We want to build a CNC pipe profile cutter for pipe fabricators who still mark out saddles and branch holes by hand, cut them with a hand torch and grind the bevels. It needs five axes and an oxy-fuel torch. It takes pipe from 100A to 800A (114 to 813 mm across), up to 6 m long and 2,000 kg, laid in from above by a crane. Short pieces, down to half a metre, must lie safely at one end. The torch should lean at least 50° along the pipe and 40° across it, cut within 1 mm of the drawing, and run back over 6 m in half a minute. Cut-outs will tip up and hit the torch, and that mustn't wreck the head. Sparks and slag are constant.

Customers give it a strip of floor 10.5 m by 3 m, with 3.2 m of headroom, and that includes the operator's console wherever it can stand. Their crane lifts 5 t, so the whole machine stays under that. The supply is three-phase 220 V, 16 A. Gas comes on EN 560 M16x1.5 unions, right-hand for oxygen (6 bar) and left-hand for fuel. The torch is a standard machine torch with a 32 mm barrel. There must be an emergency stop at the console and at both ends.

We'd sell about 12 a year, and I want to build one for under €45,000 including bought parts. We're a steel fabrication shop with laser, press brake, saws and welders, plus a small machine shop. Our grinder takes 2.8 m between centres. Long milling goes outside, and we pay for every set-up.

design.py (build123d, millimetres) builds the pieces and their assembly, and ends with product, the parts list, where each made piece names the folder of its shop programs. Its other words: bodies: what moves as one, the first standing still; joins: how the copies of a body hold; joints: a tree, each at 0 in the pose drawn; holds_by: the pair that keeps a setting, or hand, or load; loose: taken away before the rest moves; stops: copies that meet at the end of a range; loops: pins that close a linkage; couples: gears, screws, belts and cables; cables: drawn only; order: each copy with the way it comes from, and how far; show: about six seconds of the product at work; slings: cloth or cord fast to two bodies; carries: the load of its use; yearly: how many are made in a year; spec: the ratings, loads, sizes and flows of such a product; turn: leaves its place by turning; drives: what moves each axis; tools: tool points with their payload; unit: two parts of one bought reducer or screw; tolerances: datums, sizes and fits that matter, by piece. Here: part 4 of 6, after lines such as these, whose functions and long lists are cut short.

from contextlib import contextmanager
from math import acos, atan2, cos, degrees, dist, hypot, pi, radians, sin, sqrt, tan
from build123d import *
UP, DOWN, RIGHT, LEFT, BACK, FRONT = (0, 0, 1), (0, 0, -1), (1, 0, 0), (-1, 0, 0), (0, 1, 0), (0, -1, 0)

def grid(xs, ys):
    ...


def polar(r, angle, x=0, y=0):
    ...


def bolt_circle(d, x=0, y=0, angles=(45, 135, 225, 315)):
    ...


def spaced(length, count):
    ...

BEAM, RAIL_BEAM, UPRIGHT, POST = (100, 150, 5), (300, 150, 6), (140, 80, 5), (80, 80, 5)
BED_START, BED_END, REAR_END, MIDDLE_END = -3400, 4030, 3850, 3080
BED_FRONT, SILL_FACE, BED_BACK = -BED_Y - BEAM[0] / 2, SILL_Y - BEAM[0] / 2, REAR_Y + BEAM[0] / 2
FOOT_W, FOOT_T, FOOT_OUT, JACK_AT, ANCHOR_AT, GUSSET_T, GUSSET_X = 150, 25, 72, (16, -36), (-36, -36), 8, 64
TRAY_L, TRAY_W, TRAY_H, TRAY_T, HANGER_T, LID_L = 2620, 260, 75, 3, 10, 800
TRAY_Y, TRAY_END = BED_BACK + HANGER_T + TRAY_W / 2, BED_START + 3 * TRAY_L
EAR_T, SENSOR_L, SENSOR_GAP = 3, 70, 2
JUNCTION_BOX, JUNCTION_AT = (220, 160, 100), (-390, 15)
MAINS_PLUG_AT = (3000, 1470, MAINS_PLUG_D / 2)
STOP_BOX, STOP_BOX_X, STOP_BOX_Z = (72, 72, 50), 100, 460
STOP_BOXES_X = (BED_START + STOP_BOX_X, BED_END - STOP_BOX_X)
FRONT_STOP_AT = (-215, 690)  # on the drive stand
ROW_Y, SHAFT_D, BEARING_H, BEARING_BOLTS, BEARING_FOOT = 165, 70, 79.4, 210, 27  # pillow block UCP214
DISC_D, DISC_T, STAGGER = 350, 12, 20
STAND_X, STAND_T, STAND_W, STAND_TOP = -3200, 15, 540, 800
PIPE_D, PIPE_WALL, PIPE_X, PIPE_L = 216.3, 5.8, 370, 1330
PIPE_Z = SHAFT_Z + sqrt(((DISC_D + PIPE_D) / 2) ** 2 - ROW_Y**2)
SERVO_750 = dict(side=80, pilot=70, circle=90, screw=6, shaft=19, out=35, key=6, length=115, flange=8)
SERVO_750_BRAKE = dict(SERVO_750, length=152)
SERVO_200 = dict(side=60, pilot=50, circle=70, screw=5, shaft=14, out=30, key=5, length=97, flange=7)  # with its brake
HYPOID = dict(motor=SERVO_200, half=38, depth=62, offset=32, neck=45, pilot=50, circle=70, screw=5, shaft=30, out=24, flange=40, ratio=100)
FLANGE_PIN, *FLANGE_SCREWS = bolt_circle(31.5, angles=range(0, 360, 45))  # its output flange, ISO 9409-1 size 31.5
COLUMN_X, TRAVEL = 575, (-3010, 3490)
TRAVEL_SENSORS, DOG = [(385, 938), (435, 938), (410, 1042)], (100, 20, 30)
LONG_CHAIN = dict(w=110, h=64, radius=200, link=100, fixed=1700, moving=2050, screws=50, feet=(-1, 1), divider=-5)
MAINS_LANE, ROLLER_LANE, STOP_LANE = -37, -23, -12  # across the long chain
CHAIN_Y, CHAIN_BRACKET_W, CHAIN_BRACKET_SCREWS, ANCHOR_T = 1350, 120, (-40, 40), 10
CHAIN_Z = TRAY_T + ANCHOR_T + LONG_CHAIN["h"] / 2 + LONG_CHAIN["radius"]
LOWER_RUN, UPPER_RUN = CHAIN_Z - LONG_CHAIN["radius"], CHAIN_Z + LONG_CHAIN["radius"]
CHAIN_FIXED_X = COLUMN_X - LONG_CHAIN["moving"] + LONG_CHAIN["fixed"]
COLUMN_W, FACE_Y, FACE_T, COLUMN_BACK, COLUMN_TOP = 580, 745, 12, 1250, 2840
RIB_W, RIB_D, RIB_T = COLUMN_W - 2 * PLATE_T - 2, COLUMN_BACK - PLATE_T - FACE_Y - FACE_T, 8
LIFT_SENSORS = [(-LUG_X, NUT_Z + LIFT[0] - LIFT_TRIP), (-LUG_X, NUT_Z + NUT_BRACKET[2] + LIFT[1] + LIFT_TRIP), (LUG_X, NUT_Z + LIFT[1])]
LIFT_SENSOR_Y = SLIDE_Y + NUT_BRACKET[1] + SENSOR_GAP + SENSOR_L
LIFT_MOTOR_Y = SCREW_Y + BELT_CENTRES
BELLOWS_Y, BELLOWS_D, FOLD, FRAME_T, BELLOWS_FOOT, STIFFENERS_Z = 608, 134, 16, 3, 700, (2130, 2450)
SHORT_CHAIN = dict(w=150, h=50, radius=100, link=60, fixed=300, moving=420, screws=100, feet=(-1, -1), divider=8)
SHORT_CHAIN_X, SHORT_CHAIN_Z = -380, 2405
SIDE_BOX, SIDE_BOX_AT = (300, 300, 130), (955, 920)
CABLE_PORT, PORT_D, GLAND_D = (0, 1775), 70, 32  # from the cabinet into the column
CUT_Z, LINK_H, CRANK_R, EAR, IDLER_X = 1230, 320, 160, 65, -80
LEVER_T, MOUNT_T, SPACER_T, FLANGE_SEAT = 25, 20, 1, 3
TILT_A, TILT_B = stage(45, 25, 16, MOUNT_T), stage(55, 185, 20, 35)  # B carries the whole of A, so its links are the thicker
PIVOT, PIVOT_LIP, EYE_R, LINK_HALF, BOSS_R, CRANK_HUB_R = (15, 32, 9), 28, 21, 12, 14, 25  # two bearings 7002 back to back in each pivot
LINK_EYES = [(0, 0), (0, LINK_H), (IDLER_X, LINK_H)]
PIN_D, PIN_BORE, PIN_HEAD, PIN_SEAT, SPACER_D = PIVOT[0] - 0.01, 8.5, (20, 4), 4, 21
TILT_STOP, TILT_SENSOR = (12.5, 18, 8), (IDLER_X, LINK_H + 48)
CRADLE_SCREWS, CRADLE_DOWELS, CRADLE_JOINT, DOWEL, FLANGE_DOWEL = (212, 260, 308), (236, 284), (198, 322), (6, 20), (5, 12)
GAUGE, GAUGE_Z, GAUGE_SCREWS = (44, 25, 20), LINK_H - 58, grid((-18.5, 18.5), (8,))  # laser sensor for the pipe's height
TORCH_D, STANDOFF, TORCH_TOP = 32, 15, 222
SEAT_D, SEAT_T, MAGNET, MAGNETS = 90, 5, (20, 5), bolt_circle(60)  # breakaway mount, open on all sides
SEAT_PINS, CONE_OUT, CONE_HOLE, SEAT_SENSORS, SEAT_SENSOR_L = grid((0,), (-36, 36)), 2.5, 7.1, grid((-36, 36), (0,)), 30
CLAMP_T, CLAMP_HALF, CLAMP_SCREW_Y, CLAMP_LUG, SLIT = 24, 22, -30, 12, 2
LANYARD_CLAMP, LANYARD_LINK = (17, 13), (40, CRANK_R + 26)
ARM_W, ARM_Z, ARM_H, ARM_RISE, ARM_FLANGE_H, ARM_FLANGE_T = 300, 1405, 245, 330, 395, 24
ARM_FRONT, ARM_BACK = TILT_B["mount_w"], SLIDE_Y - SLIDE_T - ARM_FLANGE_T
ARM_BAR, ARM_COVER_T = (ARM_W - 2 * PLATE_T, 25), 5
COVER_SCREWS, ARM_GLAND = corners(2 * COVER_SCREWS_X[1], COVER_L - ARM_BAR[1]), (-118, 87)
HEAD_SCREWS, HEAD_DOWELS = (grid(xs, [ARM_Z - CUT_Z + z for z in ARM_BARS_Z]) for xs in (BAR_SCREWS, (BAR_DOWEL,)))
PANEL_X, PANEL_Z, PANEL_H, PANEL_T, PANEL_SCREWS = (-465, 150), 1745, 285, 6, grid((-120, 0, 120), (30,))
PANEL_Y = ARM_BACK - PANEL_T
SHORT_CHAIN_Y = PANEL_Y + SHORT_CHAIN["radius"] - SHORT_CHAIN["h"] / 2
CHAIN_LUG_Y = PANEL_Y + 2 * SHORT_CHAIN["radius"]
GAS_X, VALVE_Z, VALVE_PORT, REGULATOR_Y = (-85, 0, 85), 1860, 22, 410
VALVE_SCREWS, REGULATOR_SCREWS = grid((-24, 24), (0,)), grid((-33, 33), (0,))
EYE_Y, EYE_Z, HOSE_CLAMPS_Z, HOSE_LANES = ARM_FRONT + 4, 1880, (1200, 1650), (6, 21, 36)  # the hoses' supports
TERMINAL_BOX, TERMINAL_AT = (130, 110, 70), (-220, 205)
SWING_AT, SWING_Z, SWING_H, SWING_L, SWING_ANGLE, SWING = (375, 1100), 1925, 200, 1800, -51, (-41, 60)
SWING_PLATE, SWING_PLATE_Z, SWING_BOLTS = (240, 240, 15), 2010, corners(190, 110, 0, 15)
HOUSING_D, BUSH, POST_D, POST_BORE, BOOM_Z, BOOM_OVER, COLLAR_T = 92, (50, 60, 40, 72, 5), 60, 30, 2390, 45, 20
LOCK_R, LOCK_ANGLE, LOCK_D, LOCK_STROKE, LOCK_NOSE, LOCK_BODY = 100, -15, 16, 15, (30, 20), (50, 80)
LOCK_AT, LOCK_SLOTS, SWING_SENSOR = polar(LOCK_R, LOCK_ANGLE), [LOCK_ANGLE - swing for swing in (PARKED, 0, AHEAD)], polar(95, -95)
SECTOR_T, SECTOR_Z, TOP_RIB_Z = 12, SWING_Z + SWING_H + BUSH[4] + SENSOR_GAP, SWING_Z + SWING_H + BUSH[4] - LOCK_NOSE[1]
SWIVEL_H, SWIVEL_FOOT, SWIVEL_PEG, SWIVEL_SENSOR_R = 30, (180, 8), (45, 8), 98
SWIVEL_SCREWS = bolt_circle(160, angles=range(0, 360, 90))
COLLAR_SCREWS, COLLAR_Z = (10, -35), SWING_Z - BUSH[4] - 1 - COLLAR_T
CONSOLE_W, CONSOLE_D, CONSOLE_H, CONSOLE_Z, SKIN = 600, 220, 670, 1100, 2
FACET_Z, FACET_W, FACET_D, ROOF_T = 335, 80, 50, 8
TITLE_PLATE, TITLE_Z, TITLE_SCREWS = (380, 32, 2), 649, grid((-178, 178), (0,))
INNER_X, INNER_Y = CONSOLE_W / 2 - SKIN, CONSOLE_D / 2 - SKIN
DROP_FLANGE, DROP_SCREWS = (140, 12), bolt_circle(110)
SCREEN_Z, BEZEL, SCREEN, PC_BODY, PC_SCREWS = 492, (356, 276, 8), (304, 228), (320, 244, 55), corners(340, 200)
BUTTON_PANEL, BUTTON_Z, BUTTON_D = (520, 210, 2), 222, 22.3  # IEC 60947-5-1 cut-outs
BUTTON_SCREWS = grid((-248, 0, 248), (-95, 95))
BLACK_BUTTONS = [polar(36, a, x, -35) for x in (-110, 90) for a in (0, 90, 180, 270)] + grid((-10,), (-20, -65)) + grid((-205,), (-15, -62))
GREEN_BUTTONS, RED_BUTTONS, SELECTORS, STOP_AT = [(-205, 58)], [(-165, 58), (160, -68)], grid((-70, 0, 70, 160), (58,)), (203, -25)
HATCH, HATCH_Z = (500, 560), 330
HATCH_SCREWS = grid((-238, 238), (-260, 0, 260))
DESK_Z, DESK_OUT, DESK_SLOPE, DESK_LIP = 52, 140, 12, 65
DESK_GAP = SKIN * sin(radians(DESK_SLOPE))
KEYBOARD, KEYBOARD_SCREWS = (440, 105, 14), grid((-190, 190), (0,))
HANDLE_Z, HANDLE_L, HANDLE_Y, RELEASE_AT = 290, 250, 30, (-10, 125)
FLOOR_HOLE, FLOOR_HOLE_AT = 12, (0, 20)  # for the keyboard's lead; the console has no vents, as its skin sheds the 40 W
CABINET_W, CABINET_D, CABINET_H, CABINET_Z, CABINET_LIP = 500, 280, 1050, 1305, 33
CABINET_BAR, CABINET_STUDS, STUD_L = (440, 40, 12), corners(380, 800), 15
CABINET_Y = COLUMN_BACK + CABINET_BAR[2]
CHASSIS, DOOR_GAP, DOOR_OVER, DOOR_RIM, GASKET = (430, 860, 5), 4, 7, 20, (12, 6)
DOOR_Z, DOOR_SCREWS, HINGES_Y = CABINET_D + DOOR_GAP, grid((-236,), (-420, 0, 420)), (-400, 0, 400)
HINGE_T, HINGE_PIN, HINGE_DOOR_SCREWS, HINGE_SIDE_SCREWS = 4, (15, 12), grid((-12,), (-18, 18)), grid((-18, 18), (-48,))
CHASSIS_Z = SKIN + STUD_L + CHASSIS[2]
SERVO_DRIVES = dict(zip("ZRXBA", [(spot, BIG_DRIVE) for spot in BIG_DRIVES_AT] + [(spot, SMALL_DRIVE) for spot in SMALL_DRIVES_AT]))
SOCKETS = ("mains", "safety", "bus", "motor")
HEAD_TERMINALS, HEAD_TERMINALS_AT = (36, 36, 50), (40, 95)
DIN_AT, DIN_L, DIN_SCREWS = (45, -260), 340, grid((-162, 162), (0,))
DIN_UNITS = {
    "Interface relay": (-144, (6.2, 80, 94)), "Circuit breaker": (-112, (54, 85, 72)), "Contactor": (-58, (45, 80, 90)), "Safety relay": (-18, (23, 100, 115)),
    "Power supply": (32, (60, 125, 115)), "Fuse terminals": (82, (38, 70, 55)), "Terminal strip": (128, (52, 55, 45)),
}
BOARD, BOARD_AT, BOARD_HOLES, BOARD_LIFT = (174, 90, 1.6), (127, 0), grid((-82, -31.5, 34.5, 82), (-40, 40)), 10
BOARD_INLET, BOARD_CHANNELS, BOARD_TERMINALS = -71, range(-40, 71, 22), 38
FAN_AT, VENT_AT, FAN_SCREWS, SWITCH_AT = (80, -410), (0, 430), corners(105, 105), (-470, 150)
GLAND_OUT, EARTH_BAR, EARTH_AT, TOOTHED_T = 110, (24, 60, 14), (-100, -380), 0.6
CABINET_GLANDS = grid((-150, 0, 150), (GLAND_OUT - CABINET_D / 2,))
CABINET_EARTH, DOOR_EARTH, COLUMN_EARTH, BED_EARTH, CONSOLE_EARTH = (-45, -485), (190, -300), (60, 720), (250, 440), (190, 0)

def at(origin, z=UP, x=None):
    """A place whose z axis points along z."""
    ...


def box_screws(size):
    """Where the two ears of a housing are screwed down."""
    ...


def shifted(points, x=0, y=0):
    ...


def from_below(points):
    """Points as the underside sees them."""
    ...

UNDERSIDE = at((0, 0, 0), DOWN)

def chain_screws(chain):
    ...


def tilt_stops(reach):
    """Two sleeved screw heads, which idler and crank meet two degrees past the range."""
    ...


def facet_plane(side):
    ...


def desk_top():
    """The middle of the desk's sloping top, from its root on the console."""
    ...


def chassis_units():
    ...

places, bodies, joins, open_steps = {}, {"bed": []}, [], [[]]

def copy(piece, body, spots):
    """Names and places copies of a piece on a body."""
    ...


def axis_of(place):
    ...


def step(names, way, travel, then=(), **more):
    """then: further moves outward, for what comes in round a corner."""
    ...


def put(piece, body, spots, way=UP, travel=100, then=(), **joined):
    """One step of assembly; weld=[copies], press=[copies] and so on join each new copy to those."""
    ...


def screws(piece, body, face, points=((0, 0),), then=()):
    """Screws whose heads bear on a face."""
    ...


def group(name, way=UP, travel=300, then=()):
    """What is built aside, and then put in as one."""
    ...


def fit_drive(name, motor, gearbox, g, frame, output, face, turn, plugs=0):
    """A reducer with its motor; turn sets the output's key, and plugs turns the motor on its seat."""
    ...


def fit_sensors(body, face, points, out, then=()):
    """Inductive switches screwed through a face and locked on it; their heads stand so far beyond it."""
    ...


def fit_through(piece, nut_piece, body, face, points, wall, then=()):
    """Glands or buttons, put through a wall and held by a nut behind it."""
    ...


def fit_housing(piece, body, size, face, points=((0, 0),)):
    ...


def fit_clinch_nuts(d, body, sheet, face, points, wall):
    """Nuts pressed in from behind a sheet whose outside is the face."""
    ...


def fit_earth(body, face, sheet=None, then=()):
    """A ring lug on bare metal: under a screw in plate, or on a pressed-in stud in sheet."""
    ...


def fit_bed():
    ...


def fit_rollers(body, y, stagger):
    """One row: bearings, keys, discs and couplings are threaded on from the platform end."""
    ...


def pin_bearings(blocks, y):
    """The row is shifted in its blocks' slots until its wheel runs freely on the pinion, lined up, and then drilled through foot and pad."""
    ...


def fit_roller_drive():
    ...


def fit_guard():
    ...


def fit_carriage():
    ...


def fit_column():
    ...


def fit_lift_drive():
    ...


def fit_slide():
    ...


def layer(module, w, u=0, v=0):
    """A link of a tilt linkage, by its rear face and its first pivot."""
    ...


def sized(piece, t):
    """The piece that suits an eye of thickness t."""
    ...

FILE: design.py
def fit_bearings(link_copy, link_body, face, t, pivots):
    """A bearing from each side, with a spacer between the inner rings that is matched to the lip for a light preload."""
    for point, pin_body in pivots:
        for k, mouth in enumerate((face * Pos(*point) * UNDERSIDE, face * Pos(*point, t))):
            if k:
                put(sized("Bearing spacer", t), pin_body, face * Pos(*point, PIVOT[2]), face, t)
            seat = mouth * Pos(0, 0, -PIVOT[2])
            rings = copy("Pivot bearing outer ring", link_body, seat) + copy("Pivot bearing inner ring", pin_body, seat)
            step(rings, mouth, 20)
            joins.append([rings[0], link_copy[0], "press"])


def fit_pins(face, t, pivots):
    """Pins through bearings whose inner rings end at the face."""
    for point, body in pivots:
        put(sized("Pivot pin", t), body, face * Pos(*point), face, t + 6)
        put(f"Button screw M8x{t + 20}, thread lock", body, face * Pos(*point, PIN_HEAD[1]), face, t + 21)

def fit_tilt(name, module, tilt, mount, frame, output, fit_output):
    """One double parallelogram with its drive; fit_output builds the link that it carries."""
    crank, idler, long_link, rod = (f"{name} {part}" for part in ("crank", "idler", "long link", "tie rod"))
    t, link_w, lever_w, mount_w = (tilt[key] for key in ("link", "link_w", "lever_w", "mount_w"))
    face, back, hub = layer(module, mount_w - MOUNT_T), module * at((0, mount_w, 0), BACK), layer(module, lever_w, 0, LINK_H)
    fit_bearings(put(mount, frame, layer(module, mount_w)), frame, layer(module, mount_w), MOUNT_T, [((IDLER_X, LINK_H), idler)])
    drives[name] = fit_drive(name, "Servo motor 200 W", "Tilt reducer", HYPOID, frame, crank, layer(module, mount_w, 0, LINK_H), 0, -90 * (tilt is TILT_A))
    screws("Cap screw M5x25, thread lock", frame, face * Pos(0, 0, -6), bolt_circle(HYPOID["circle"], 0, LINK_H))
    fit_sensors(frame, back, from_below([TILT_SENSOR]), MOUNT_T)
    for point in tilt_stops(tilt["reach"]):
        put("Tilt buffer", frame, face * Pos(*point), face, 20, press=screws("Cap screw M8x12, thread lock", frame, face, [point]))  # stretched 4% over the head
    put("Flange dowel pin", crank, hub * Pos(*FLANGE_PIN, FLANGE_SEAT - FLANGE_DOWEL[1] / 2), face, 20, press=drives[name]["box"][2:])
    put("Tilt crank", crank, hub, face, 30)
    screws("Cap screw M5x25, thread lock", crank, hub * Pos(0, 0, LEVER_T - 6), FLANGE_SCREWS)
    put("Pivot spacer", idler, face * Pos(IDLER_X, LINK_H), face, 20)
    put("Tilt idler", idler, hub * Pos(IDLER_X, 0), face, 30)
    fit_pins(back, MOUNT_T, [((IDLER_X, -LINK_H), idler)])
    upper = [((u, LINK_H + CRANK_R), body) for u, body in ((0, crank), (EAR, crank), (IDLER_X, idler))]
    for point, body in upper:
        put("Pivot spacer", body, layer(module, link_w + SPACER_T, *point), face, 20)
    with group(f"{name} links", face, 60):
        fit_output()
        put("Pivot spacer", output, [layer(module, link_w - t, u, CRANK_R) for u in (0, EAR)], back, 20)
        for piece, body, u, held in (("Long link", long_link, 0, (output, crank, idler)), ("Tie rod", rod, EAR, (output, crank))):
            with group(body, back, 40):
                place = layer(module, link_w, u, CRANK_R)
                fit_bearings(put(sized(piece, t), body, place), body, place, t, zip(LINK_EYES, held))
        fit_pins(module * at((0, link_w, CRANK_R), BACK), t, [((u, 0), output) for u in (0, EAR)])
    fit_pins(layer(module, link_w - t), t, upper)


def fit_torch_link():
    holder = put("Torch link", "torch", layer(MODULE_A, TILT_A["output_w"]))
    put("Magnet", "torch", [TORCH_SEAT * Pos(u, v, -MAGNET[1]) for u, v in MAGNETS], TORCH_SEAT, 20, glue=holder)
    put("Locating screw", "torch", [TORCH_SEAT * Pos(u, v, CONE_OUT) for u, v in SEAT_PINS], LEFT, 25)  # cones locate the plate and ramp it out in a collision


def fit_cross_tilt():
    joint, gauge = MODULE_B * at((MOUNT_T / 2 - TILT_A["mount_w"], TILT_B["front"], 0), BACK, LEFT), MODULE_A * at((0, TILT_A["mount_w"], GAUGE_Z), BACK, LEFT)
    fit_tilt("A", MODULE_A, TILT_A, "Cross tilt plate", "cradle", "torch", fit_torch_link)
    put("Height sensor", "cradle", gauge, gauge, 30)  # it maps the crown in one turn before the torch is lit, and the lift follows that map
    screws("Cap screw M3x25, thread lock", "cradle", gauge * Pos(0, 0, GAUGE[2]), GAUGE_SCREWS)
    first, second = (joint * Pos(0, v, -DOWEL[1] / 2) for v in CRADLE_DOWELS)
    put("Dowel pin", "cradle", first, BACK, 20, press=["Cross tilt plate-1"])
    put("Diamond pin", "cradle", second, BACK, 20, glue=["Cross tilt plate-1"])
    put("Cradle", "cradle", layer(MODULE_B, TILT_B["output_w"]), BACK, 30)
    screws("Cap screw M6x25, thread lock", "cradle", joint * Pos(0, 0, TILT_B["output"] - 7), grid((0,), CRADLE_SCREWS))


def fit_head():
    first, second = (layer(MODULE_B, ARM_FRONT + DOWEL[1] / 2, *point) for point in HEAD_DOWELS)
    put("Dowel pin", "slide", first, FRONT, 20, press=["Arm bar-2"])
    put("Diamond pin", "slide", second, FRONT, 20, glue=["Arm bar-3"])
    with group("link head", FRONT, 150):
        fit_tilt("B", MODULE_B, TILT_B, "Head plate", "slide", "cradle", fit_cross_tilt)
    screws("Cap screw M8x25", "slide", layer(MODULE_B, ARM_FRONT - MOUNT_T + 9), HEAD_SCREWS)
    with group("torch", TORCH_SEAT, 60):
        seat = put("Breakaway plate", "torch", TORCH_SEAT, magnet=[f"Magnet-{k + 1}" for k in range(len(MAGNETS))])
        clamp = put("Torch clamp", "torch", MODULE_A * Pos(0, 0, CRANK_R - CLAMP_T / 2), TORCH_SEAT, 20, weld=seat)
        put("Cutting torch", "torch", MODULE_A, UP, 200, clamp=clamp)
        screws("Cap screw M5x20, thread lock", "torch", MODULE_A * at((CLAMP_LUG, CLAMP_SCREW_Y, CRANK_R), RIGHT))
        put("Breakaway switch", "torch", [TORCH_SEAT * Pos(u, v, 0.5) for u, v in SEAT_SENSORS], TORCH_SEAT, 20)  # two in series: one or both lift, whichever way the plate tips
        put("Breakaway switch nut", "torch", [TORCH_SEAT * Pos(u, v, SEAT_T) for u, v in SEAT_SENSORS], TORCH_SEAT, SEAT_SENSOR_L)


def fit_gas_train():
    cover, wall = COLUMN * Pos(0, (ARM_FRONT + ARM_BACK) / 2, ARM_Z + ARM_H), COLUMN * at((0, PANEL_Y, PANEL_Z), FRONT)
    with group("arm cover", UP, 30, [(0, -14, 0), (0, 0, 90), (0, -500, 0)]):
        lid = put("Arm cover", "slide", cover * Pos(0, 0, -ARM_COVER_T))
        put("Hose stand", "slide", COLUMN * at((0, EYE_Y + RIB_T, ARM_Z + ARM_H), FRONT), weld=lid)
        put("Hose grommet", "slide", COLUMN * at((0, EYE_Y + RIB_T, EYE_Z), FRONT), FRONT, 20)
        fit_through("Cable gland", "Gland nut", "slide", cover, [ARM_GLAND], ARM_COVER_T)
    screws("Button screw M5x10", "slide", cover, COVER_SCREWS)
    regulators = [COLUMN * Pos(x, REGULATOR_Y, ARM_Z + ARM_H) for x in GAS_X]
    put("Gas regulator", "slide", regulators[:2])
    put("Fuel regulator", "slide", regulators[2])
    put("Button screw M5x8", "slide", [place * Pos(x, y, EAR_T) for place in regulators for x, y in REGULATOR_SCREWS], UP, 16)
    put("Valve panel", "slide", wall * Pos(0, 0, -PANEL_T), UP, 100)
    screws("Cap screw M8x16", "slide", wall, PANEL_SCREWS)
    fit_housing("Terminal box", "slide", TERMINAL_BOX, wall, [TERMINAL_AT])
    put("Solenoid valve", "slide", [wall * Pos(x, VALVE_Z - PANEL_Z) for x in GAS_X], FRONT)
    screws("Button screw M5x8", "slide", wall * Pos(0, VALVE_Z - PANEL_Z, EAR_T), [p for x in GAS_X for p in shifted(VALVE_SCREWS, x)])
    for piece, xs in (("Flashback arrester", GAS_X[:2]), ("Fuel arrester", GAS_X[2:])):
        put(piece, "slide", [COLUMN * Pos(x, PANEL_Y - VALVE_PORT, VALVE_Z + 40) for x in xs], UP, 20)
    put("Lift drag chain", "carriage", COLUMN * at((SHORT_CHAIN_X, SHORT_CHAIN_Y, SHORT_CHAIN_Z), LEFT, DOWN), LEFT, 200)
    across = [(y, x) for x, y in chain_screws(SHORT_CHAIN)]
    screws("Cap screw M6x16", "carriage", COLUMN * at((SHORT_CHAIN_X, CHAIN_LUG_Y - 8, SHORT_CHAIN_Z - SHORT_CHAIN["fixed"]), FRONT), across)
    screws("Cap screw M6x16", "slide", COLUMN * at((SHORT_CHAIN_X, PANEL_Y - 8, SHORT_CHAIN_Z - SHORT_CHAIN["moving"]), FRONT), across)
    for lug in (COLUMN * at((SHORT_CHAIN_X, CHAIN_LUG_Y, z), FRONT) for z in HOSE_CLAMPS_Z):
        put("Hose clamp", "carriage", lug, FRONT, 20)
        screws("Cap screw M6x16", "carriage", lug * Pos(0, 0, 8), across)


def fit_cabinet():
    chassis, door, reach = CABINET * Pos(0, 0, CHASSIS_Z), CABINET * Pos(0, 0, DOOR_Z + SKIN), CABINET_D + 30
    ends = [CABINET * at((0, way[1] * CABINET_H / 2, CABINET_D / 2), way, x) for way, x in ((FRONT, RIGHT), (BACK, LEFT))]
    side, on_side = CABINET * at((CABINET_W / 2, 0, CABINET_D), RIGHT), [p for y in HINGES_Y for p in shifted(HINGE_SIDE_SCREWS, y)]
    on_door = [p for y in HINGES_Y for p in shifted(HINGE_DOOR_SCREWS, CABINET_W / 2, y)]
    with group("cabinet", BACK):
        body = put("Cabinet body", "carriage", CABINET)
        fit_clinch_nuts(4, "carriage", body, side, on_side, SKIN)
        put("Door standoff", "carriage", [CABINET * Pos(x, y, CABINET_D - SKIN) for x, y in DOOR_SCREWS], FRONT, 15, press=body)  # clinched; they set the gasket's squeeze
        for face, way in zip(ends, (-1, 1)):
            end = put("Cabinet end", "carriage", face * Pos(0, 0, -FRAME_T), face, 20, weld=body)
            put("Cabinet lip", "carriage", CABINET * Pos(0, way * (CABINET_H - CABINET_LIP) / 2, CABINET_D - SKIN), BACK, 20, weld=body + end)
        fit_earth("carriage", EARTHS["cabinet"], body)
    put("Port grommet", "carriage", COLUMN * at((CABLE_PORT[0], CABINET_Y + SKIN, CABLE_PORT[1]), FRONT), BACK, 60, [(0, 0, -60), (0, reach, 0)])
    put("Chassis standoff", "carriage", [CABINET * Pos(x, y, SKIN) for x, y in CABINET_STUDS], BACK, reach)
    for face in ends:
        fit_through("Cable gland", "Gland nut", "carriage", face, CABINET_GLANDS, FRAME_T)
    put("Chassis plate", "carriage", chassis * Pos(0, 0, -CHASSIS[2]), BACK, reach)
    screws("Cap screw M8x16", "carriage", chassis, CABINET_STUDS)
    for piece, (size, spots) in zip(("Servo drive 750 W", "Servo drive 200 W", "Motion controller", "Mains filter", "Head terminal block"), chassis_units()):
        fit_housing(piece, "carriage", size, chassis, spots)
    put("Earth bar", "carriage", chassis * Pos(*EARTH_AT), BACK, reach)
    put("Toothed washer", "carriage", [chassis * Pos(x, y, EAR_T) for x, y in shifted(box_screws(EARTH_BAR), *EARTH_AT)], BACK, reach)
    screws("Button screw M5x8", "carriage", chassis * Pos(*EARTH_AT, EAR_T + TOOTHED_T), box_screws(EARTH_BAR))
    with group("switchgear", BACK, reach):
        rail = put("Top-hat rail", "carriage", chassis * Pos(*DIN_AT))
        for piece, (x, _) in DIN_UNITS.items():
            put(piece, "carriage", chassis * Pos(*DIN_AT) * Pos(x, 0), LEFT, DIN_L, clamp=rail)
    screws("Button screw M5x6", "carriage", chassis * Pos(*DIN_AT, 1), DIN_SCREWS)
    put("Board standoff", "carriage", [chassis * Pos(x, y) for x, y in shifted(BOARD_HOLES, *BOARD_AT)], BACK, reach)
    put("Relay board", "carriage", chassis * Pos(*BOARD_AT, BOARD_LIFT), BACK, reach)
    screws("Cap screw M3x6", "carriage", chassis * Pos(*BOARD_AT, BOARD_LIFT + BOARD[2]), BOARD_HOLES)
    fit_through("Main switch", "Main switch body", "carriage", CABINET * at((-CABINET_W / 2, *SWITCH_AT), LEFT), [(0, 0)], SKIN, [(0, 0, 60), (0, reach, 0)])
    with group("cabinet door", BACK, 100):
        sheet = put("Cabinet door", "carriage", door * Pos(0, 0, -SKIN))
        fit_clinch_nuts(4, "carriage", sheet, door, on_door, SKIN)
        fit_earth("carriage", EARTHS["door"], sheet)
        put("Door gasket", "carriage", door * Pos(0, 0, -SKIN), FRONT, 30, glue=sheet)
        for piece, spot in (("Filter fan", FAN_AT), ("Outlet filter", VENT_AT)):
            put(piece, "carriage", door * Pos(*spot, -SKIN) * Rot(180, 0, 0), FRONT)
            screws("Button screw M4x10", "carriage", door * Pos(*spot), FAN_SCREWS)
    screws("Button screw M5x10", "carriage", door, DOOR_SCREWS)  # with these three out, the door swings on its hinges
    for corner in (CABINET * Pos(CABINET_W / 2, y, CABINET_D) for y in HINGES_Y):
        step(copy("Door hinge", "carriage", corner) + copy("Door hinge leaf", "carriage", corner), LEFT, 50)
    screws("Button screw M4x8", "carriage", side * Pos(0, 0, HINGE_T), on_side)
    screws("Button screw M4x8", "carriage", door * Pos(0, 0, HINGE_T), on_door)


def fit_console():
    pivot = lambda z: COLUMN * Pos(*SWING_AT, z)
    pad = COLUMN * at((COLUMN_W / 2 + SWING_PLATE[2], SWING_AT[1], SWING_PLATE_Z), RIGHT)
    boom, roof = pivot(BOOM_Z + POST[1] / 2) * Rot(0, 0, SWING_ANGLE), CONSOLE * Pos(0, 0, CONSOLE_H)
    with group("swing bracket", RIGHT):
        tube = put("Swing housing", "carriage", pivot(SWING_Z))
        ribs = put("Swing rib", "carriage", pivot(SWING_Z + 12), DOWN, weld=tube) + put("Swing top rib", "carriage", pivot(TOP_RIB_Z), weld=tube)
        put("Swing gusset", "carriage", pivot(TOP_RIB_Z) * Rot(0, 0, 10) * at((HOUSING_D / 2, -GUSSET_T / 2, 0), BACK), RIGHT, weld=tube + ribs[1:])
        put("Swing plate", "carriage", pad, LEFT, weld=ribs)
        put("Flanged bush", "carriage", pivot(SWING_Z + SWING_H), press=tube)
        put("Flanged bush", "carriage", pivot(SWING_Z) * Rot(180, 0, 0), DOWN, press=tube)
    put("Swing washer", "carriage", [pad * Pos(x, y, SWING_PLATE[2]) for x, y in SWING_BOLTS], RIGHT, 20)
    screws("Cap screw M12x30", "carriage", pad * Pos(0, 0, SWING_PLATE[2] + 2.5), SWING_BOLTS)
    step(copy("Shot bolt", "carriage", LOCK) + copy("Shot bolt pin", "lock pin", LOCK), DOWN, 50)
    fit_sensors("carriage", pivot(TOP_RIB_Z) * UNDERSIDE, from_below([SWING_SENSOR]), LOCK_NOSE[1])
    with group("swing arm", UP, 260):
        bar = put("Boom", "boom", boom)
        post = put("Pivot post", "boom", pivot(SWING_Z + SWING_H + BUSH[4]), DOWN, weld=bar)
        put("Index sector", "boom", pivot(SECTOR_Z), DOWN, 260, weld=post)
        drop = put("Drop tube", "boom", roof * Pos(0, 0, SWIVEL_H + DROP_FLANGE[1]), DOWN, weld=bar)
        put("Drop flange", "boom", roof * Pos(0, 0, SWIVEL_H), DOWN, weld=drop)
    for x, way in ((0, LEFT), (SWING_L, RIGHT)):
        end = boom * at((x + way[0] * BOOM_OVER, 0, 0), way)
        put("Boom grommet", "boom", boom * Pos(x, 0, -POST[1] / 2), UP, 15, [[100 * v for v in axis_of(end)]])
        put("Tube plug", "boom", end, end, 30, press=bar)  # its ribs are drawn as a plain spigot
    put("Stop collar", "boom", pivot(COLLAR_Z), DOWN, 50)
    for angle in COLLAR_SCREWS:
        screws("Set screw M10x20, thread lock", "boom", pivot(COLLAR_Z + COLLAR_T / 2) * Rot(0, 0, angle) * at((POST_BORE / 2 + 2 + 20, 0, 0), RIGHT))  # they stand 8 deep in the post
    front, back, desk = CONSOLE * at((0, -CONSOLE_D / 2, 0), FRONT), CONSOLE * at((0, CONSOLE_D / 2, HATCH_Z), BACK, LEFT), CONSOLE * Pos(0, -CONSOLE_D / 2 - DESK_GAP, DESK_Z)
    with group("console", DOWN, 30):
        shell = put("Console shell", "console", CONSOLE)
        fit_clinch_nuts(4, "console", shell, back, HATCH_SCREWS, SKIN)
        ends = put("Console roof", "console", roof * Pos(0, 0, -ROOF_T), weld=shell) + put("Console floor", "console", CONSOLE, DOWN, weld=shell)
        with group("console front", FRONT, 100):
            face = put("Console front", "console", front * Pos(0, 0, -SKIN), weld=ends + shell)
            fit_clinch_nuts(4, "console", face, front, shifted(BUTTON_SCREWS, y=BUTTON_Z) + shifted(TITLE_SCREWS, y=TITLE_Z), SKIN)
        put("Console facet", "console", [CONSOLE * facet_plane(1).location, CONSOLE * facet_plane(-1).location * Pos(0, 0, -SKIN)], FRONT, weld=face + shell)
        shelf = put("Console desk", "console", desk, FRONT, weld=face)
        put("Desk cheek", "console", [desk * at((x, 0, 0), RIGHT) for x in (-INNER_X, INNER_X - SKIN)], DOWN, 120, weld=shelf + face)
        fit_earth("console", EARTHS["console"], ends[1:], [(0, 0, 120), (0, CONSOLE_D, 0)])
        put("Roof grommet", "console", roof * Pos(0, 0, -ROOF_T), UP, 20)
        put("Floor grommet", "console", CONSOLE * at((*FLOOR_HOLE_AT, SKIN), DOWN), DOWN, 20)
        step(copy("Console swivel", "boom", roof) + copy("Console swivel foot", "console", roof), UP, 50)
        screws("Cap screw M8x16", "console", roof * Pos(0, 0, SWIVEL_FOOT[1]), SWIVEL_SCREWS)
        fit_sensors("console", roof * at((0, SWIVEL_SENSOR_R, -ROOF_T), DOWN), [(0, 0)], ROOF_T + SWIVEL_H - SENSOR_GAP, [(0, 0, -100), (0, CONSOLE_D, 0)])
        fit_through("Release button", "Button nut", "console", CONSOLE * at((CONSOLE_W / 2, 0, 0), RIGHT), [RELEASE_AT], SKIN, [(-100, 0, 0), (0, CONSOLE_D, 0)])
        unit = copy("Panel computer", "console", front * Pos(0, SCREEN_Z)) + copy("Touch screen", "console", front * Pos(0, SCREEN_Z, BEZEL[2] - 4))
        step(unit, FRONT, 80)
        screws("Button screw M4x8", "console", front * Pos(0, SCREEN_Z, -SKIN) * Rot(180, 0, 0), PC_SCREWS, [(0, 0, -30), (0, CONSOLE_D + 50, 0)])
        buttons = front * Pos(0, BUTTON_Z, BUTTON_PANEL[2])
        with group("button panel", FRONT, 80):
            put("Button panel", "console", front * Pos(0, BUTTON_Z))
            for piece, points in (("Black button", BLACK_BUTTONS), ("Green button", GREEN_BUTTONS), ("Red button", RED_BUTTONS), ("Selector switch", SELECTORS), ("Emergency stop button", [STOP_AT])):
                fit_through(piece, "Button nut", "console", buttons, points, BUTTON_PANEL[2])
        screws("Button screw M4x8", "console", buttons, BUTTON_SCREWS)
        put("Title plate", "console", front * Pos(0, TITLE_Z), FRONT)
        screws("Button screw M4x8", "console", front * Pos(0, TITLE_Z, TITLE_PLATE[2]), TITLE_SCREWS)
        put("Keyboard", "console", desk * desk_top(), desk * desk_top(), 20)
        screws("Button screw M4x10", "console", desk * desk_top() * Pos(0, 0, -SKIN) * Rot(180, 0, 0), KEYBOARD_SCREWS)
        put("Console handle", "console", CONSOLE * at((CONSOLE_W / 2, HANDLE_Y, HANDLE_Z), RIGHT), RIGHT)
        screws("Button screw M5x10", "console", CONSOLE * at((INNER_X, HANDLE_Y, HANDLE_Z), LEFT), grid((0,), (-HANDLE_L / 2, HANDLE_L / 2)), [(-100, 0, 0), (0, CONSOLE_D, 0)])
    screws("Cap screw M8x25", "boom", roof * Pos(0, 0, SWIVEL_H + DROP_FLANGE[1]), DROP_SCREWS)
    put("Console hatch", "console", back, BACK)
    screws("Button screw M4x8", "console", back * Pos(0, 0, SKIN), HATCH_SCREWS)


COLUMN, STAND = Pos(COLUMN_X, 0, 0), at((STAND_X, 0, STAND_TOP), RIGHT)
MODULE_B, MODULE_A = COLUMN * Pos(0, 0, CUT_Z), COLUMN * Pos(0, 0, CUT_Z) * Rot(0, 0, 90)
TORCH_SEAT = layer(MODULE_A, TILT_A["front"], 0, CRANK_R)
LOCK = COLUMN * Pos(*SWING_AT) * at((*LOCK_AT, TOP_RIB_Z), DOWN)
CABINET = COLUMN * at((0, CABINET_Y, CABINET_Z), BACK, LEFT)
CONSOLE = COLUMN * Pos(*polar(SWING_L, SWING_ANGLE, *SWING_AT), CONSOLE_Z)
EARTHS = {
    "bed": at((BED_END - BED_EARTH[0], BED_BACK, BED_EARTH[1]), BACK, DOWN),
    "column": COLUMN * at((COLUMN_EARTH[0], COLUMN_BACK, COLUMN_EARTH[1]), BACK),
    "cabinet": CABINET * at((*CABINET_EARTH, SKIN), UP, BACK),
    "door": CABINET * at((*DOOR_EARTH, DOOR_Z), DOWN, BACK),
    "console": CONSOLE * at((*CONSOLE_EARTH, SKIN), UP, BACK),
}

fit_bed()
front_blocks = fit_rollers("front rollers", -ROW_Y, STAGGER / 2)
rear_blocks = fit_rollers("rear rollers", ROW_Y, -STAGGER / 2)
drives = {"roller": fit_roller_drive()}
pin_bearings(front_blocks, -ROW_Y)
pin_bearings(rear_blocks, ROW_Y)
fit_guard()
drives["travel"] = fit_carriage()
fit_column()
drives["lift"] = fit_lift_drive()
fit_slide()
fit_head()
fit_gas_train()
fit_cabinet()
fit_console()
put("Sample pipe", "pipe", at((PIPE_X, 0, PIPE_Z), RIGHT), UP, 40)


# ---------------------------------------------------------------- cables and hoses


def leg(body, place, *points, r=45):
    """A run through corner points, with bends of radius r."""
    points = [(place * Pos(*p)).position for p in points]
    ways = [(b - a).normalized() for a, b in zip(points, points[1:])]
    marks = [(points[0], ways[0])]
    for p, before, after in zip(points[1:], ways, ways[1:]):
        back = r * tan(radians(before.get_angle(after)) / 2)
        marks += [(p - before * back, before), (p + after * back, after)]
    return [[body, [round(v, 1) for v in p], [round(v, 3) for v in way]] for p, way in marks + [(points[-1], ways[-1])]]


def cable(d, *legs, finish="black rubber"):
    return {"d": d, "finish": finish, "through": [mark for marks in legs for mark in marks]}


def plug(axis, m, out=0):
    """A motor's plug, measured from the column's middle."""
    return tuple((COLUMN.inverse() * drives[axis]["seat"] * Pos(0, m["side"] / 2 + 14 + out, 25 - m["length"])).position)


def socket(drive, row, dx=0, out=0):
    """A plug on a servo drive's face, in the cabinet's axes."""
    (x, y), (_, h, d) = SERVO_DRIVES[drive]
    return x + dx, y - h / 2 + spaced(h, len(SOCKETS))[SOCKETS.index(row)], CHASSIS_Z + d + 8 + out


def long_chain(lane):
    """From the tray round the bend to the carriage."""
    c, y = LONG_CHAIN, CHAIN_Y + lane
    x, r = COLUMN_X - c["moving"], c["radius"]
    lower = [["bed", [x + d, y, CHAIN_Z - r], LEFT] for d in (c["fixed"] + 30, c["fixed"] / 2)]
    bend = [["bed", [x - r * sin(radians(a)), y, CHAIN_Z - r * cos(radians(a))], [-cos(radians(a)), 0, sin(radians(a))]] for a in range(0, 181, 45)]
    return lower + bend[:1] + [["carriage", p, way] for _, p, way in bend[1:]] + [["carriage", [COLUMN_X + 30, y, CHAIN_Z + r], RIGHT]]


def short_chain(lane):
    """From the column's side over the bend to the slide."""
    c, x = SHORT_CHAIN, COLUMN_X + SHORT_CHAIN_X + lane
    y, z, r = SHORT_CHAIN_Y, SHORT_CHAIN_Z, c["radius"]
    bend = [["carriage", [x, *polar(r, a, y, z)], [0, *polar(1, a + 90)]] for a in range(0, 181, 45)]
    return [["carriage", [x, y + r, z - c["fixed"] - 25], UP]] + bend + [["slide", [x, y - r, z - c["moving"] - 25], DOWN]]


def from_floor_box(lane, *way):
    """From the junction box in a loose loop to the tray, and along it."""
    y, z = CHAIN_Y + lane, CHAIN_Z - LONG_CHAIN["radius"]
    tray = [(TRAY_END - LID_L - 100, y, 110), (TRAY_END - LID_L - 400, y - 90, 15), (CHAIN_FIXED_X + 1200, y - 90, 15), (CHAIN_FIXED_X + 500, y, 15)]
    return leg("bed", Location(), *way, *tray, (CHAIN_FIXED_X + 200, y, z), (CHAIN_FIXED_X + 100, y, z), r=50)


def up_to_gland(lane, x, dy=0):
    y, z = CHAIN_Y + lane, CHAIN_Z + LONG_CHAIN["radius"]
    return leg("carriage", COLUMN, (60, y, z), (130, y, z), (130, y, 520), (x, GLAND_Y + dy, 690), (x, GLAND_Y + dy, 750))


def down_to_short_chain(lane, x, dy=0):
    u, y = SHORT_CHAIN_X + lane, SHORT_CHAIN_Y + SHORT_CHAIN["radius"]
    return leg("carriage", COLUMN, (x, GLAND_Y + dy, 1860), (x, GLAND_Y + dy, 1960 - lane), (u, GLAND_Y + dy, 1960 - lane), (u, y, 1960 - lane), (u, y, 2060))


def to_eye(x, y, lane):
    """From the slide's terminal box through the hose stand's eye."""
    return leg("slide", COLUMN, (x, y, 1895), (x, y, 1850), (lane, EYE_Y + 80 + lane, EYE_Z - 22), (lane, EYE_Y - 30, EYE_Z - 22), r=20)


def to_cradle(lane):
    """A loop with slack for the whole of B."""
    y = plug("A", SERVO_200)[1] + lane
    return [["slide", [COLUMN_X - 190, y + 20, 1950], LEFT], ["cradle", [COLUMN_X - 300, y, 1830], DOWN]]


def to_earth(body, name, *way):
    """The last stretch into an earth lug, in the lug's own axes."""
    return leg(body, EARTHS[name], *way, (40, 0, 2.5), (20, 0, 2.5), r=12)


def to_console(lane):
    """From the cabinet's top up the pivot post, along the boom and down the drop tube."""
    x, y = polar(lane, SWING_ANGLE + 90, *SWING_AT)
    below = leg("carriage", COLUMN, (150, GLAND_Y + lane, 1860), (150, GLAND_Y + lane, 1920), (x + lane, GLAND_Y + lane, 1920), (x + lane, 1250, 1780), (x, y, 1780), (x, y, 1860))
    arm = COLUMN * Pos(*SWING_AT) * Rot(0, 0, SWING_ANGLE) * Pos(0, lane)
    return below + leg("boom", arm, (0, 0, 2300), (0, 0, BOOM_Z + 50), (SWING_L, 0, BOOM_Z + 50), (SWING_L, 0, 1750), r=40)


GLAND_Y, FRONT_RUN, BOX_X = CABINET_Y + GLAND_OUT, SHORT_CHAIN_Y - SHORT_CHAIN["radius"], TRAY_END + JUNCTION_AT[0] - JUNCTION_BOX[0] / 2
INLET_X, CHANNELS_X, WIRE_Z = BOARD_AT[0] + BOARD_INLET + 2.5, [BOARD_AT[0] + x - 2.5 for x in BOARD_CHANNELS], CHASSIS_Z + BOARD_LIFT + 6
REAR_RUN, HOSE_DROP_Y, REGULATOR_Z = SHORT_CHAIN_Y + SHORT_CHAIN["radius"], REGULATOR_Y - 90, ARM_Z + ARM_H + VALVE_PORT
RELAY_X = DIN_AT[0] + DIN_UNITS["Interface relay"][0]
BOLT_LEAD, SWITCH_LEAD = [(RELAY_X, -220, 72), (RELAY_X, -105, 72), (-215, -105, 72)], [(-190, 38, 45), (-215, 38, 45)]
HOSE, FUEL_HOSE, EARTH = "#6f86b0 rubber", "#8c3f48 rubber", "#9bb52a rubber"
cables = [
    # mains: junction box, main switch, breaker, filter, contactor, drives; the 24 V supply hangs on the filter
    cable(
        14,
        from_floor_box(MAINS_LANE, (BOX_X, 1240, 140), (BOX_X - 60, 1240, 140), (BOX_X - 200, 1200, 210), (BOX_X - 300, 1260, 150)),
        long_chain(MAINS_LANE),
        up_to_gland(MAINS_LANE, 150),
        leg("carriage", CABINET, (-150, -540, 110), (-150, -370, 110), (-218, -370, 165), (-218, -443, 165), r=42),
    ),
    cable(8, leg("carriage", CABINET, (-188, -470, 165), (-90, -470, 165), (-67, -340, 60), (-67, -302.5, 60), r=25)),
    cable(8, leg("carriage", CABINET, (-67, -217.5, 55), (-67, -150, 55), (-150, -150, 55), (-150, -185, 55), r=25)),
    cable(8, leg("carriage", CABINET, (-178, -185, 60), (-178, -125, 60), (-22, -125, 60), (-22, -220, 60), r=25)),
    *[cable(
        7,
        leg("carriage", CABINET, (-29 + 8 * k, -260, CHASSIS_Z + 90), (-29 + 8 * k, -260, 148), (-29 + 8 * k, -160, 148), (x, 100, CHASSIS_Z + size[2] + 36), socket(drive, "mains", out=28), socket(drive, "mains"), r=25),
    ) for k, (drive, ((x, _), size)) in enumerate(SERVO_DRIVES.items())],
    cable(6, leg("carriage", CABINET, (-165, -185, 85), (-165, -145, 85), (60, -145, 85), (60, -197.5, 85), r=20)),
    # earth: the mains cable's core to the bar, and from there to cabinet, door and column; the bed from the junction box; the console through its cable
    cable(4, leg("carriage", CABINET, (-188, -455, 135), (-130, -455, 135), (-135, -380, 30), (-112, -380, 30), r=12), finish=EARTH),
    cable(4, leg("carriage", CABINET, (-88, -400, 30), (-45, -400, 30), (-45, -436, 30), (-45, -452, SKIN + 2.5), (-45, CABINET_EARTH[1] + 20, SKIN + 2.5), r=12), finish=EARTH),
    cable(4, leg("carriage", CABINET, (-88, -385, 30), (232, -385, 30), (232, -385, 200), (225, -200, 200), (DOOR_EARTH[0], -200, DOOR_Z - 2.5), (DOOR_EARTH[0], -240, DOOR_Z - 2.5), r=25), to_earth("carriage", "door"), finish=EARTH),
    cable(4, leg("carriage", CABINET, (-112, -400, 30), (-150, -400, 30), (-150, -470, 100.5), (-150, -556, 100.5), r=12), to_earth("carriage", "column", (90, 0, 95), (90, 0, 15)), finish=EARTH),
    cable(4, leg("bed", Location(), (BOX_X, 1275, 165), (BOX_X - 120, 1275, 165), (BOX_X - 180, 1200, 320), r=30), to_earth("bed", "bed"), finish=EARTH),
    cable(4, leg("console", CONSOLE, (140, -55, 420), (140, 70, 420), (CONSOLE_EARTH[0], 70, 40), r=20), to_earth("console", "console"), finish=EARTH),
    # 24 V and signals in the cabinet
    cable(5, leg("carriage", CABINET, (90, -197.5, 45), (90, -165, 45), (127, -165, 45), (127, -225, 45), r=16)),
    cable(5, leg("carriage", CABINET, (140, -295, 35), (140, -330, 35), (175, -330, 35), (175, -287.5, 35), r=16)),
    cable(5, leg("carriage", CABINET, (25, -210, WIRE_Z), (25, -170, WIRE_Z), (INLET_X, -105, WIRE_Z), (INLET_X, -BOARD_TERMINALS - 4, WIRE_Z), r=20)),
    cable(5, leg("carriage", CABINET, (114, -295, 48), (114, -370, 48), (27, -370, 48), (27, -310, 48), r=20)),
    cable(7, leg("carriage", CABINET, (154, -232.5, 45), (154, -190, 45), (110, -125, 72), (20, -45, 72), (-20, -45, 72), r=22)),
    cable(5, leg("carriage", CABINET, (114, -225, 54), (114, -140, 54), (-75, -135, 45), (-75, -60, 45), r=20)),
    cable(5, leg("carriage", CABINET, (30, -210, 75), (30, -180, 75), (-4, -180, 75), (-4, -220, 75), r=16)),
    *[cable(
        4,
        leg("carriage", CABINET, (-28 - 6 * k, -60, 60), (-28 - 6 * k, -85 - 6 * k, 60), (x, -85 - 6 * k, WIRE_Z + 12), (x, -BOARD_TERMINALS - 4, WIRE_Z), r=15),
    ) for k, x in enumerate(CHANNELS_X)],
    # bus, safe torque off and the drives' 24 V logic supply, each looped from drive to drive
    cable(6, leg("carriage", CABINET, (-105, 40, 90), (-105, 40, 125), (-212, 100, 150), socket("Z", "bus", -52, 22), socket("Z", "bus", -5, 22), socket("Z", "bus", -5), r=20)),
    cable(5, leg("carriage", CABINET, (27, -250, 137), (27, -250, 200), (-204, -100, 222), socket("Z", "safety", -44, 22), socket("Z", "safety", -5, 22), socket("Z", "safety", -5), r=16)),
    cable(5, leg("carriage", CABINET, (140, -225, 55), (140, -190, 55), (207, -110, 120), socket("A", "safety", 42, 22), socket("A", "safety", 5, 22), socket("A", "safety", 5), r=16)),
    *[cable(
        5,
        leg("carriage", CABINET, socket(a, row, 5), socket(a, row, 5, 28), socket(b, row, -5, 28), socket(b, row, -5), r=16),
    ) for a, b in zip(SERVO_DRIVES, list(SERVO_DRIVES)[1:]) for row in ("safety", "bus")],
    # the fan's lead crosses to the door beside the hinges
    cable(4, leg("carriage", CABINET, (127, -295, 45), (127, -345, 45), (222, -345, 90), (222, -480, 180), (195, -400, DOOR_Z - 14), (140, -400, DOOR_Z - 14), r=20)),
    # roller motor and the three stop stations, back through the long chain
    cable(
        12,
        leg("bed", COLUMN, plug("roller", SERVO_750), plug("roller", SERVO_750, 55), (-3950, 700, 280), (-3950, 700, 60), (-4050, 1000, 20), (-4050, CHAIN_Y - 75, 20), (-200, CHAIN_Y - 75, 12), (-100, CHAIN_Y - 125, 20), (0, CHAIN_Y - 125, LOWER_RUN), (0, CHAIN_Y + ROLLER_LANE, LOWER_RUN), (-250, CHAIN_Y + ROLLER_LANE, LOWER_RUN), r=40),
        long_chain(ROLLER_LANE),
        up_to_gland(ROLLER_LANE, 5),
        leg("carriage", CABINET, (-5, -540, 110), (-5, -470, 110), (-70, -330, 250), socket("R", "motor", out=50), socket("R", "motor")),
    ),
    cable(
        7,
        leg("bed", Location(), (STOP_BOXES_X[1] - 36, BED_BACK + 25, STOP_BOX_Z - 15), (BOX_X - 150, BED_BACK + 25, STOP_BOX_Z - 15), (BOX_X - 150, 1320, 150), (BOX_X, 1320, 150)),
    ),
    cable(
        7,
        leg("bed", Pos(STOP_BOXES_X[0], BED_BACK + 30), (36, 0, STOP_BOX_Z), (160, 0, STOP_BOX_Z), (160, 0, 7), (260, 0, 7)),
        leg("bed", Pos(STOP_BOXES_X[1], BED_BACK + 30), (-600, 0, 7), (-500, 0, 7), (-500, 0, STOP_BOX_Z + 15), (-36, 0, STOP_BOX_Z + 15)),
    ),

    cable(
        7,
        leg("bed", Pos(BED_START - 9, 0), (STOP_BOX_X - 27, BED_BACK + 25, STOP_BOX_Z), (0, BED_BACK + 25, STOP_BOX_Z), (0, BED_BACK + 25, 215), (0, 0, 215), r=25),
        leg("bed", Pos(0, FRONT_STOP_AT[0]), (BED_START - 9, 100, 215), (BED_START - 9, 0, 215), (BED_START - 9, 0, 280), (STAND_X - 25, 0, 280), (STAND_X - 25, 0, FRONT_STOP_AT[1] - 36), r=25),
    ),
    cable(
        7,
        from_floor_box(STOP_LANE, (BOX_X, 1350, 110), (BOX_X - 200, 1350, 120)),
        long_chain(STOP_LANE),
        up_to_gland(STOP_LANE, -6),
        leg("carriage", CABINET, (6, -540, 110), (6, -470, 110), (27, -380, 90), (27, -310, 90)),
    ),
    # mains lead: from its plug to a coil on the lid, and into the junction box
    cable(
        14,
        leg("bed", Pos(MAINS_PLUG_AT), (0, 0, 0), (80, 0, 0), (250, 0, -23), (480, 0, -23), (650, -30, 70), (740, -150, 70)),
        leg("bed", Pos(BOX_X, 0, 0), (-175, 1230, 100), (-150, 1180, 100), (75, 1178, 100), (75, 1165, 205), (-105, 1155, 205), (-105, 1225, 115), (0, 1225, 115), r=42),
    ),
    # travel motor and switches
    cable(
        12,
        leg("carriage", CABINET, socket("X", "motor"), socket("X", "motor", out=50), (20, 0, 250), (145, -330, 200), (145, -470, 110), (145, -545, 110)),
        leg("carriage", COLUMN, (-145, GLAND_Y, 755), (-145, GLAND_Y, 705), (420, GLAND_Y - 20, 705), plug("travel", SERVO_750, 100), plug("travel", SERVO_750)),
    ),
    cable(
        7,
        leg("carriage", CABINET, (190, -287.5, 45), (190, -360, 45), (157, -470, 110), (157, -545, 110)),
        leg("carriage", COLUMN, (-157, GLAND_Y, 755), (-157, GLAND_Y, 690), (340, GLAND_Y - 30, 690), (340, GLAND_Y - 30, 850), (340, SIDE_BOX_AT[0] + SIDE_BOX[0] / 2, 850), r=30),
    ),
    *[cable(
        4,
        leg("carriage", COLUMN, (370 + 20 * k, y, SIDE_BOX_AT[1] - SIDE_BOX[1] / 2), (370 + 20 * k, y, 735), (x, y + 1, 690), (x, y + 1, 652), r=20),
    ) for k, (x, y) in enumerate(TRAVEL_SENSORS)],
    # lift motor with its brake, and switches, inside the column
    cable(
        12,
        leg("carriage", CABINET, socket("Z", "motor"), socket("Z", "motor", out=50), (-160, 400, 250), (-15, 470, 180), (-15, 470, -30)),
        leg("carriage", COLUMN, (15, 1220, 1775), (15, 1120, 1775), plug("lift", SERVO_750_BRAKE, 150), plug("lift", SERVO_750_BRAKE)),
    ),
    cable(
        5,
        leg("carriage", CABINET, (CHANNELS_X[3], BOARD_TERMINALS + 4, WIRE_Z), (CHANNELS_X[3], 90, WIRE_Z), (132, 130, 34), (132, 455, 34), (0, 455, 34), (0, 455, -30), r=20),
        leg("carriage", COLUMN, (0, 1220, 1760), (0, 1080, 1760), (0, 1000, 2368), (0, LIFT_MOTOR_Y + 54, 2368)),
    ),
    *[cable(
        4,
        leg("carriage", CABINET, (165 + 7 * k, -232.5, 40), (165 + 7 * k, -180, 40), (222 + 7 * k, -100, 40), (222 + 7 * k, 468 + 7 * k, 40), (15, 468 + 7 * k, 40), (15, 468 + 7 * k, -30), r=20),
        leg("carriage", COLUMN, (-15, 1220, 1773 + 7 * k), (-15, 1100, 1773 + 7 * k), (x - 7 * k, 850, 1773 + 7 * k), (x, 850, z), (x, LIFT_SENSOR_Y, z), r=20),
    ) for k, (x, z) in enumerate(LIFT_SENSORS)],
    # tilt motors, and the slide's signal lead, through the short chain
    cable(
        9,
        leg("carriage", CABINET, socket("B", "motor", -4), socket("B", "motor", -4, 35), (96, 370, 200), (144, 460, 110), (144, 545, 110), r=30),
        down_to_short_chain(50, -144),
        short_chain(50),
        leg("slide", COLUMN, (-330, FRONT_RUN, 1940), (-330, FRONT_RUN, 1850), (-118, 538, 1750), (-118, 538, 1582), plug("B", SERVO_200, 80), plug("B", SERVO_200), r=35),
    ),
    cable(
        9,
        leg("carriage", CABINET, socket("A", "motor", -4), socket("A", "motor", -4, 35), (161, 370, 200), (156, 460, 110), (156, 545, 110), r=30),
        down_to_short_chain(35, -156),
        short_chain(35),
        leg("slide", COLUMN, (-345, FRONT_RUN, 1940), (-345, FRONT_RUN, 1870), (-280, 480, 1860), (-14, EYE_Y + 70, EYE_Z - 20), (-14, EYE_Y - 30, EYE_Z - 20)),
        to_cradle(0),
        leg("cradle", COLUMN, plug("A", SERVO_200, 30), plug("A", SERVO_200)),
    ),
    *[cable(
        4,
        leg("carriage", CABINET, (x, BOARD_TERMINALS + 4, WIRE_Z), (x, 85 + 10 * k, WIRE_Z), (58, 85 + 10 * k, WIRE_Z), r=15),
    ) for k, x in enumerate(CHANNELS_X[:3])],
    *[cable(
        4,
        leg("carriage", CABINET, (x, BOARD_TERMINALS + 4, WIRE_Z), (x, 90, WIRE_Z), (socket(drive, "motor", 32)[0], 130, 45), socket(drive, "motor", 32, -120), *[socket(drive, "motor", *p) for p in ((32, 20), (6, 20), (6, 0))], r=12),
    ) for drive, x in zip("BA", CHANNELS_X[4:])],
    cable(5, leg("carriage", CABINET, (-45, 60, 55), (-45, 95, 55), (22, 95, 55), r=16)),
    cable(
        10,
        leg("carriage", CABINET, (50, 95, CHASSIS_Z + HEAD_TERMINALS[2]), (50, 95, 110), (66, 145, 110), (66, 380, 110), (0, 460, 110), (0, 545, 110), r=35),
        down_to_short_chain(20, 0),
        short_chain(20),
        leg("slide", COLUMN, (-360, FRONT_RUN, 1940), (-360, FRONT_RUN, 1850), (-340, 545, 1760), (-270, 545, 1760), (-270, 545, 1895), r=32),
    ),
    *[cable(
        5,
        leg("slide", COLUMN, (-200 + 12 * k, 545, 1895), (-200 + 12 * k, 545, 1780 - 8 * k), (x, 541, 1780 - 8 * k), (x, 541, VALVE_Z - 34), r=20),
    ) for k, x in enumerate(GAS_X)],
    cable(
        4,
        leg("slide", COLUMN, (-225, 560, 1895), (-225, 560, 1850), (-118, 529, 1730), (-118, 529, 1598), (IDLER_X, 420, 1598), (IDLER_X, ARM_FRONT + SENSOR_L - MOUNT_T, 1598), r=20),
    ),
    cable(
        4,
        to_eye(-240, 560, -4),
        to_cradle(-9),
        leg("cradle", MODULE_A, (108, 140, 440), (108, 140, 415), (60, 185, TILT_SENSOR[1]), (IDLER_X, 185, TILT_SENSOR[1]), (IDLER_X, TILT_A["mount_w"] + SENSOR_L - MOUNT_T, TILT_SENSOR[1]), r=15),
    ),
    cable(
        4,
        to_eye(-240, 545, 2),
        to_cradle(9),
        leg("cradle", MODULE_A, (126, 140, 440), (126, 140, 420), (152, 119, 400), (152, 119, GAUGE_Z), (GAUGE[0] / 2, 119, GAUGE_Z), r=15),
    ),
    *[cable(
        3,
        to_eye(-255, 560 + 15 * k, 8 + 5 * k),
        leg("slide", COLUMN, (8 + 5 * k, 210, EYE_Z - 20), (8 + 5 * k, 180, EYE_Z - 20), (8 + 5 * k, 100, 1925), (8 + 5 * k, 0, 1945), r=20),
        [["slide", [COLUMN_X + 5 * k, -165, 1790], DOWN]],
        leg("torch", MODULE_A, (u / 4, -22, TORCH_TOP + 15), (u / 4, -22, TORCH_TOP), (u, -22, TORCH_TOP - 30), (u, -22, CRANK_R), (u, TILT_A["front"] - 0.5 - SEAT_SENSOR_L, CRANK_R), r=12),
    ) for k, (u, _) in enumerate(SEAT_SENSORS)],
    # a steel lanyard, with a crimped stop behind each hole, catches the torch once it is knocked off
    cable(
        2,
        leg("torch", MODULE_A, (*LANYARD_CLAMP, CRANK_R), (*LANYARD_CLAMP, 195), (55, -5, 250), (80, -5, 215), (LANYARD_LINK[0], 5, LANYARD_LINK[1]), (LANYARD_LINK[0], 38, LANYARD_LINK[1]), r=10),
        finish="steel",
    ),
    # console, through the pivot post, the boom and the drop tube
    cable(
        11,
        leg("carriage", CABINET, (-190, 0, 55), (-228, 0, 55), (-228, 380, 107), (-150, 460, 107), (-150, 545, 107), r=34),
        to_console(-3),
        leg("console", CONSOLE, (0, -3, 600), (0, -3, SCREEN_Z), (0, PC_BODY[2] - CONSOLE_D / 2, SCREEN_Z)),
    ),
    # the shot bolt's relay: its input from the controller, its supply from the fuse
    cable(4, leg("carriage", CABINET, (RELAY_X, -60, 36), (RELAY_X, -220, 36))),
    cable(5, leg("carriage", CABINET, (120, -295, 36), (120, -332, 36), (RELAY_X, -332, 36), (RELAY_X, -300, 36), r=16)),
    # the swing's shot bolt and switch
    *[cable(
        d,
        leg("carriage", CABINET, *start, (-215, 380, 100), (-150 + lane, 460, 114), (-150 + lane, 545, 114), r=20),
        leg("carriage", COLUMN, (150 - lane, GLAND_Y + 4, 1860), (150 - lane, GLAND_Y + 4, 1895 + lane), (330, GLAND_Y + 4, 1895 + lane), (330, 1270, 1830 + lane), (x, y, 1830 + lane), (x, y, end), r=20),
    ) for d, lane, start, (x, y), end in zip((5, 4), (-8, 8), (BOLT_LEAD, SWITCH_LEAD), shifted([LOCK_AT, SWING_SENSOR], *SWING_AT), (TOP_RIB_Z - LOCK_BODY[1], SECTOR_Z - SENSOR_GAP - SENSOR_L))],
    cable(4, leg("console", CONSOLE, (40, -55, 570), (40, SWIVEL_SENSOR_R, 570), (0, SWIVEL_SENSOR_R, 570), (0, SWIVEL_SENSOR_R, CONSOLE_H + SWIVEL_H - SENSOR_GAP - SENSOR_L), r=15)),
    cable(3, leg("console", CONSOLE, (150, -55, 390), (150, RELEASE_AT[0], 390), (225, *RELEASE_AT), (CONSOLE_W / 2 - 45, *RELEASE_AT), r=15)),
    # the console's stop button has a lead of its own to the safety relay
    cable(
        6,
        leg("carriage", CABINET, (22, -210, 100), (22, -170, 100), (-230, -100, 120), (-230, 380, 120), (-150, 460, 116), (-150, 545, 116), r=25),
        to_console(6),
        leg("console", CONSOLE, (10, 15, 600), (STOP_AT[0], 15, BUTTON_Z + STOP_AT[1]), (STOP_AT[0], -67, BUTTON_Z + STOP_AT[1]), r=25),
    ),
    *[cable(
        3,
        leg("console", CONSOLE, (0.6 * x, -55, 410 + 0.3 * z), (0.6 * x, -25, 410 + 0.3 * z), (x, -25, BUTTON_Z + z), (x, -67, BUTTON_Z + z), r=15),
    ) for x, z in BLACK_BUTTONS + GREEN_BUTTONS + RED_BUTTONS + SELECTORS],
    cable(4, leg("console", CONSOLE, (-140, -55, 390), (-140, 20, 390), (*FLOOR_HOLE_AT, 60), (*FLOOR_HOLE_AT, -25), (0, -166, -25), (0, -179, 37), r=15)),
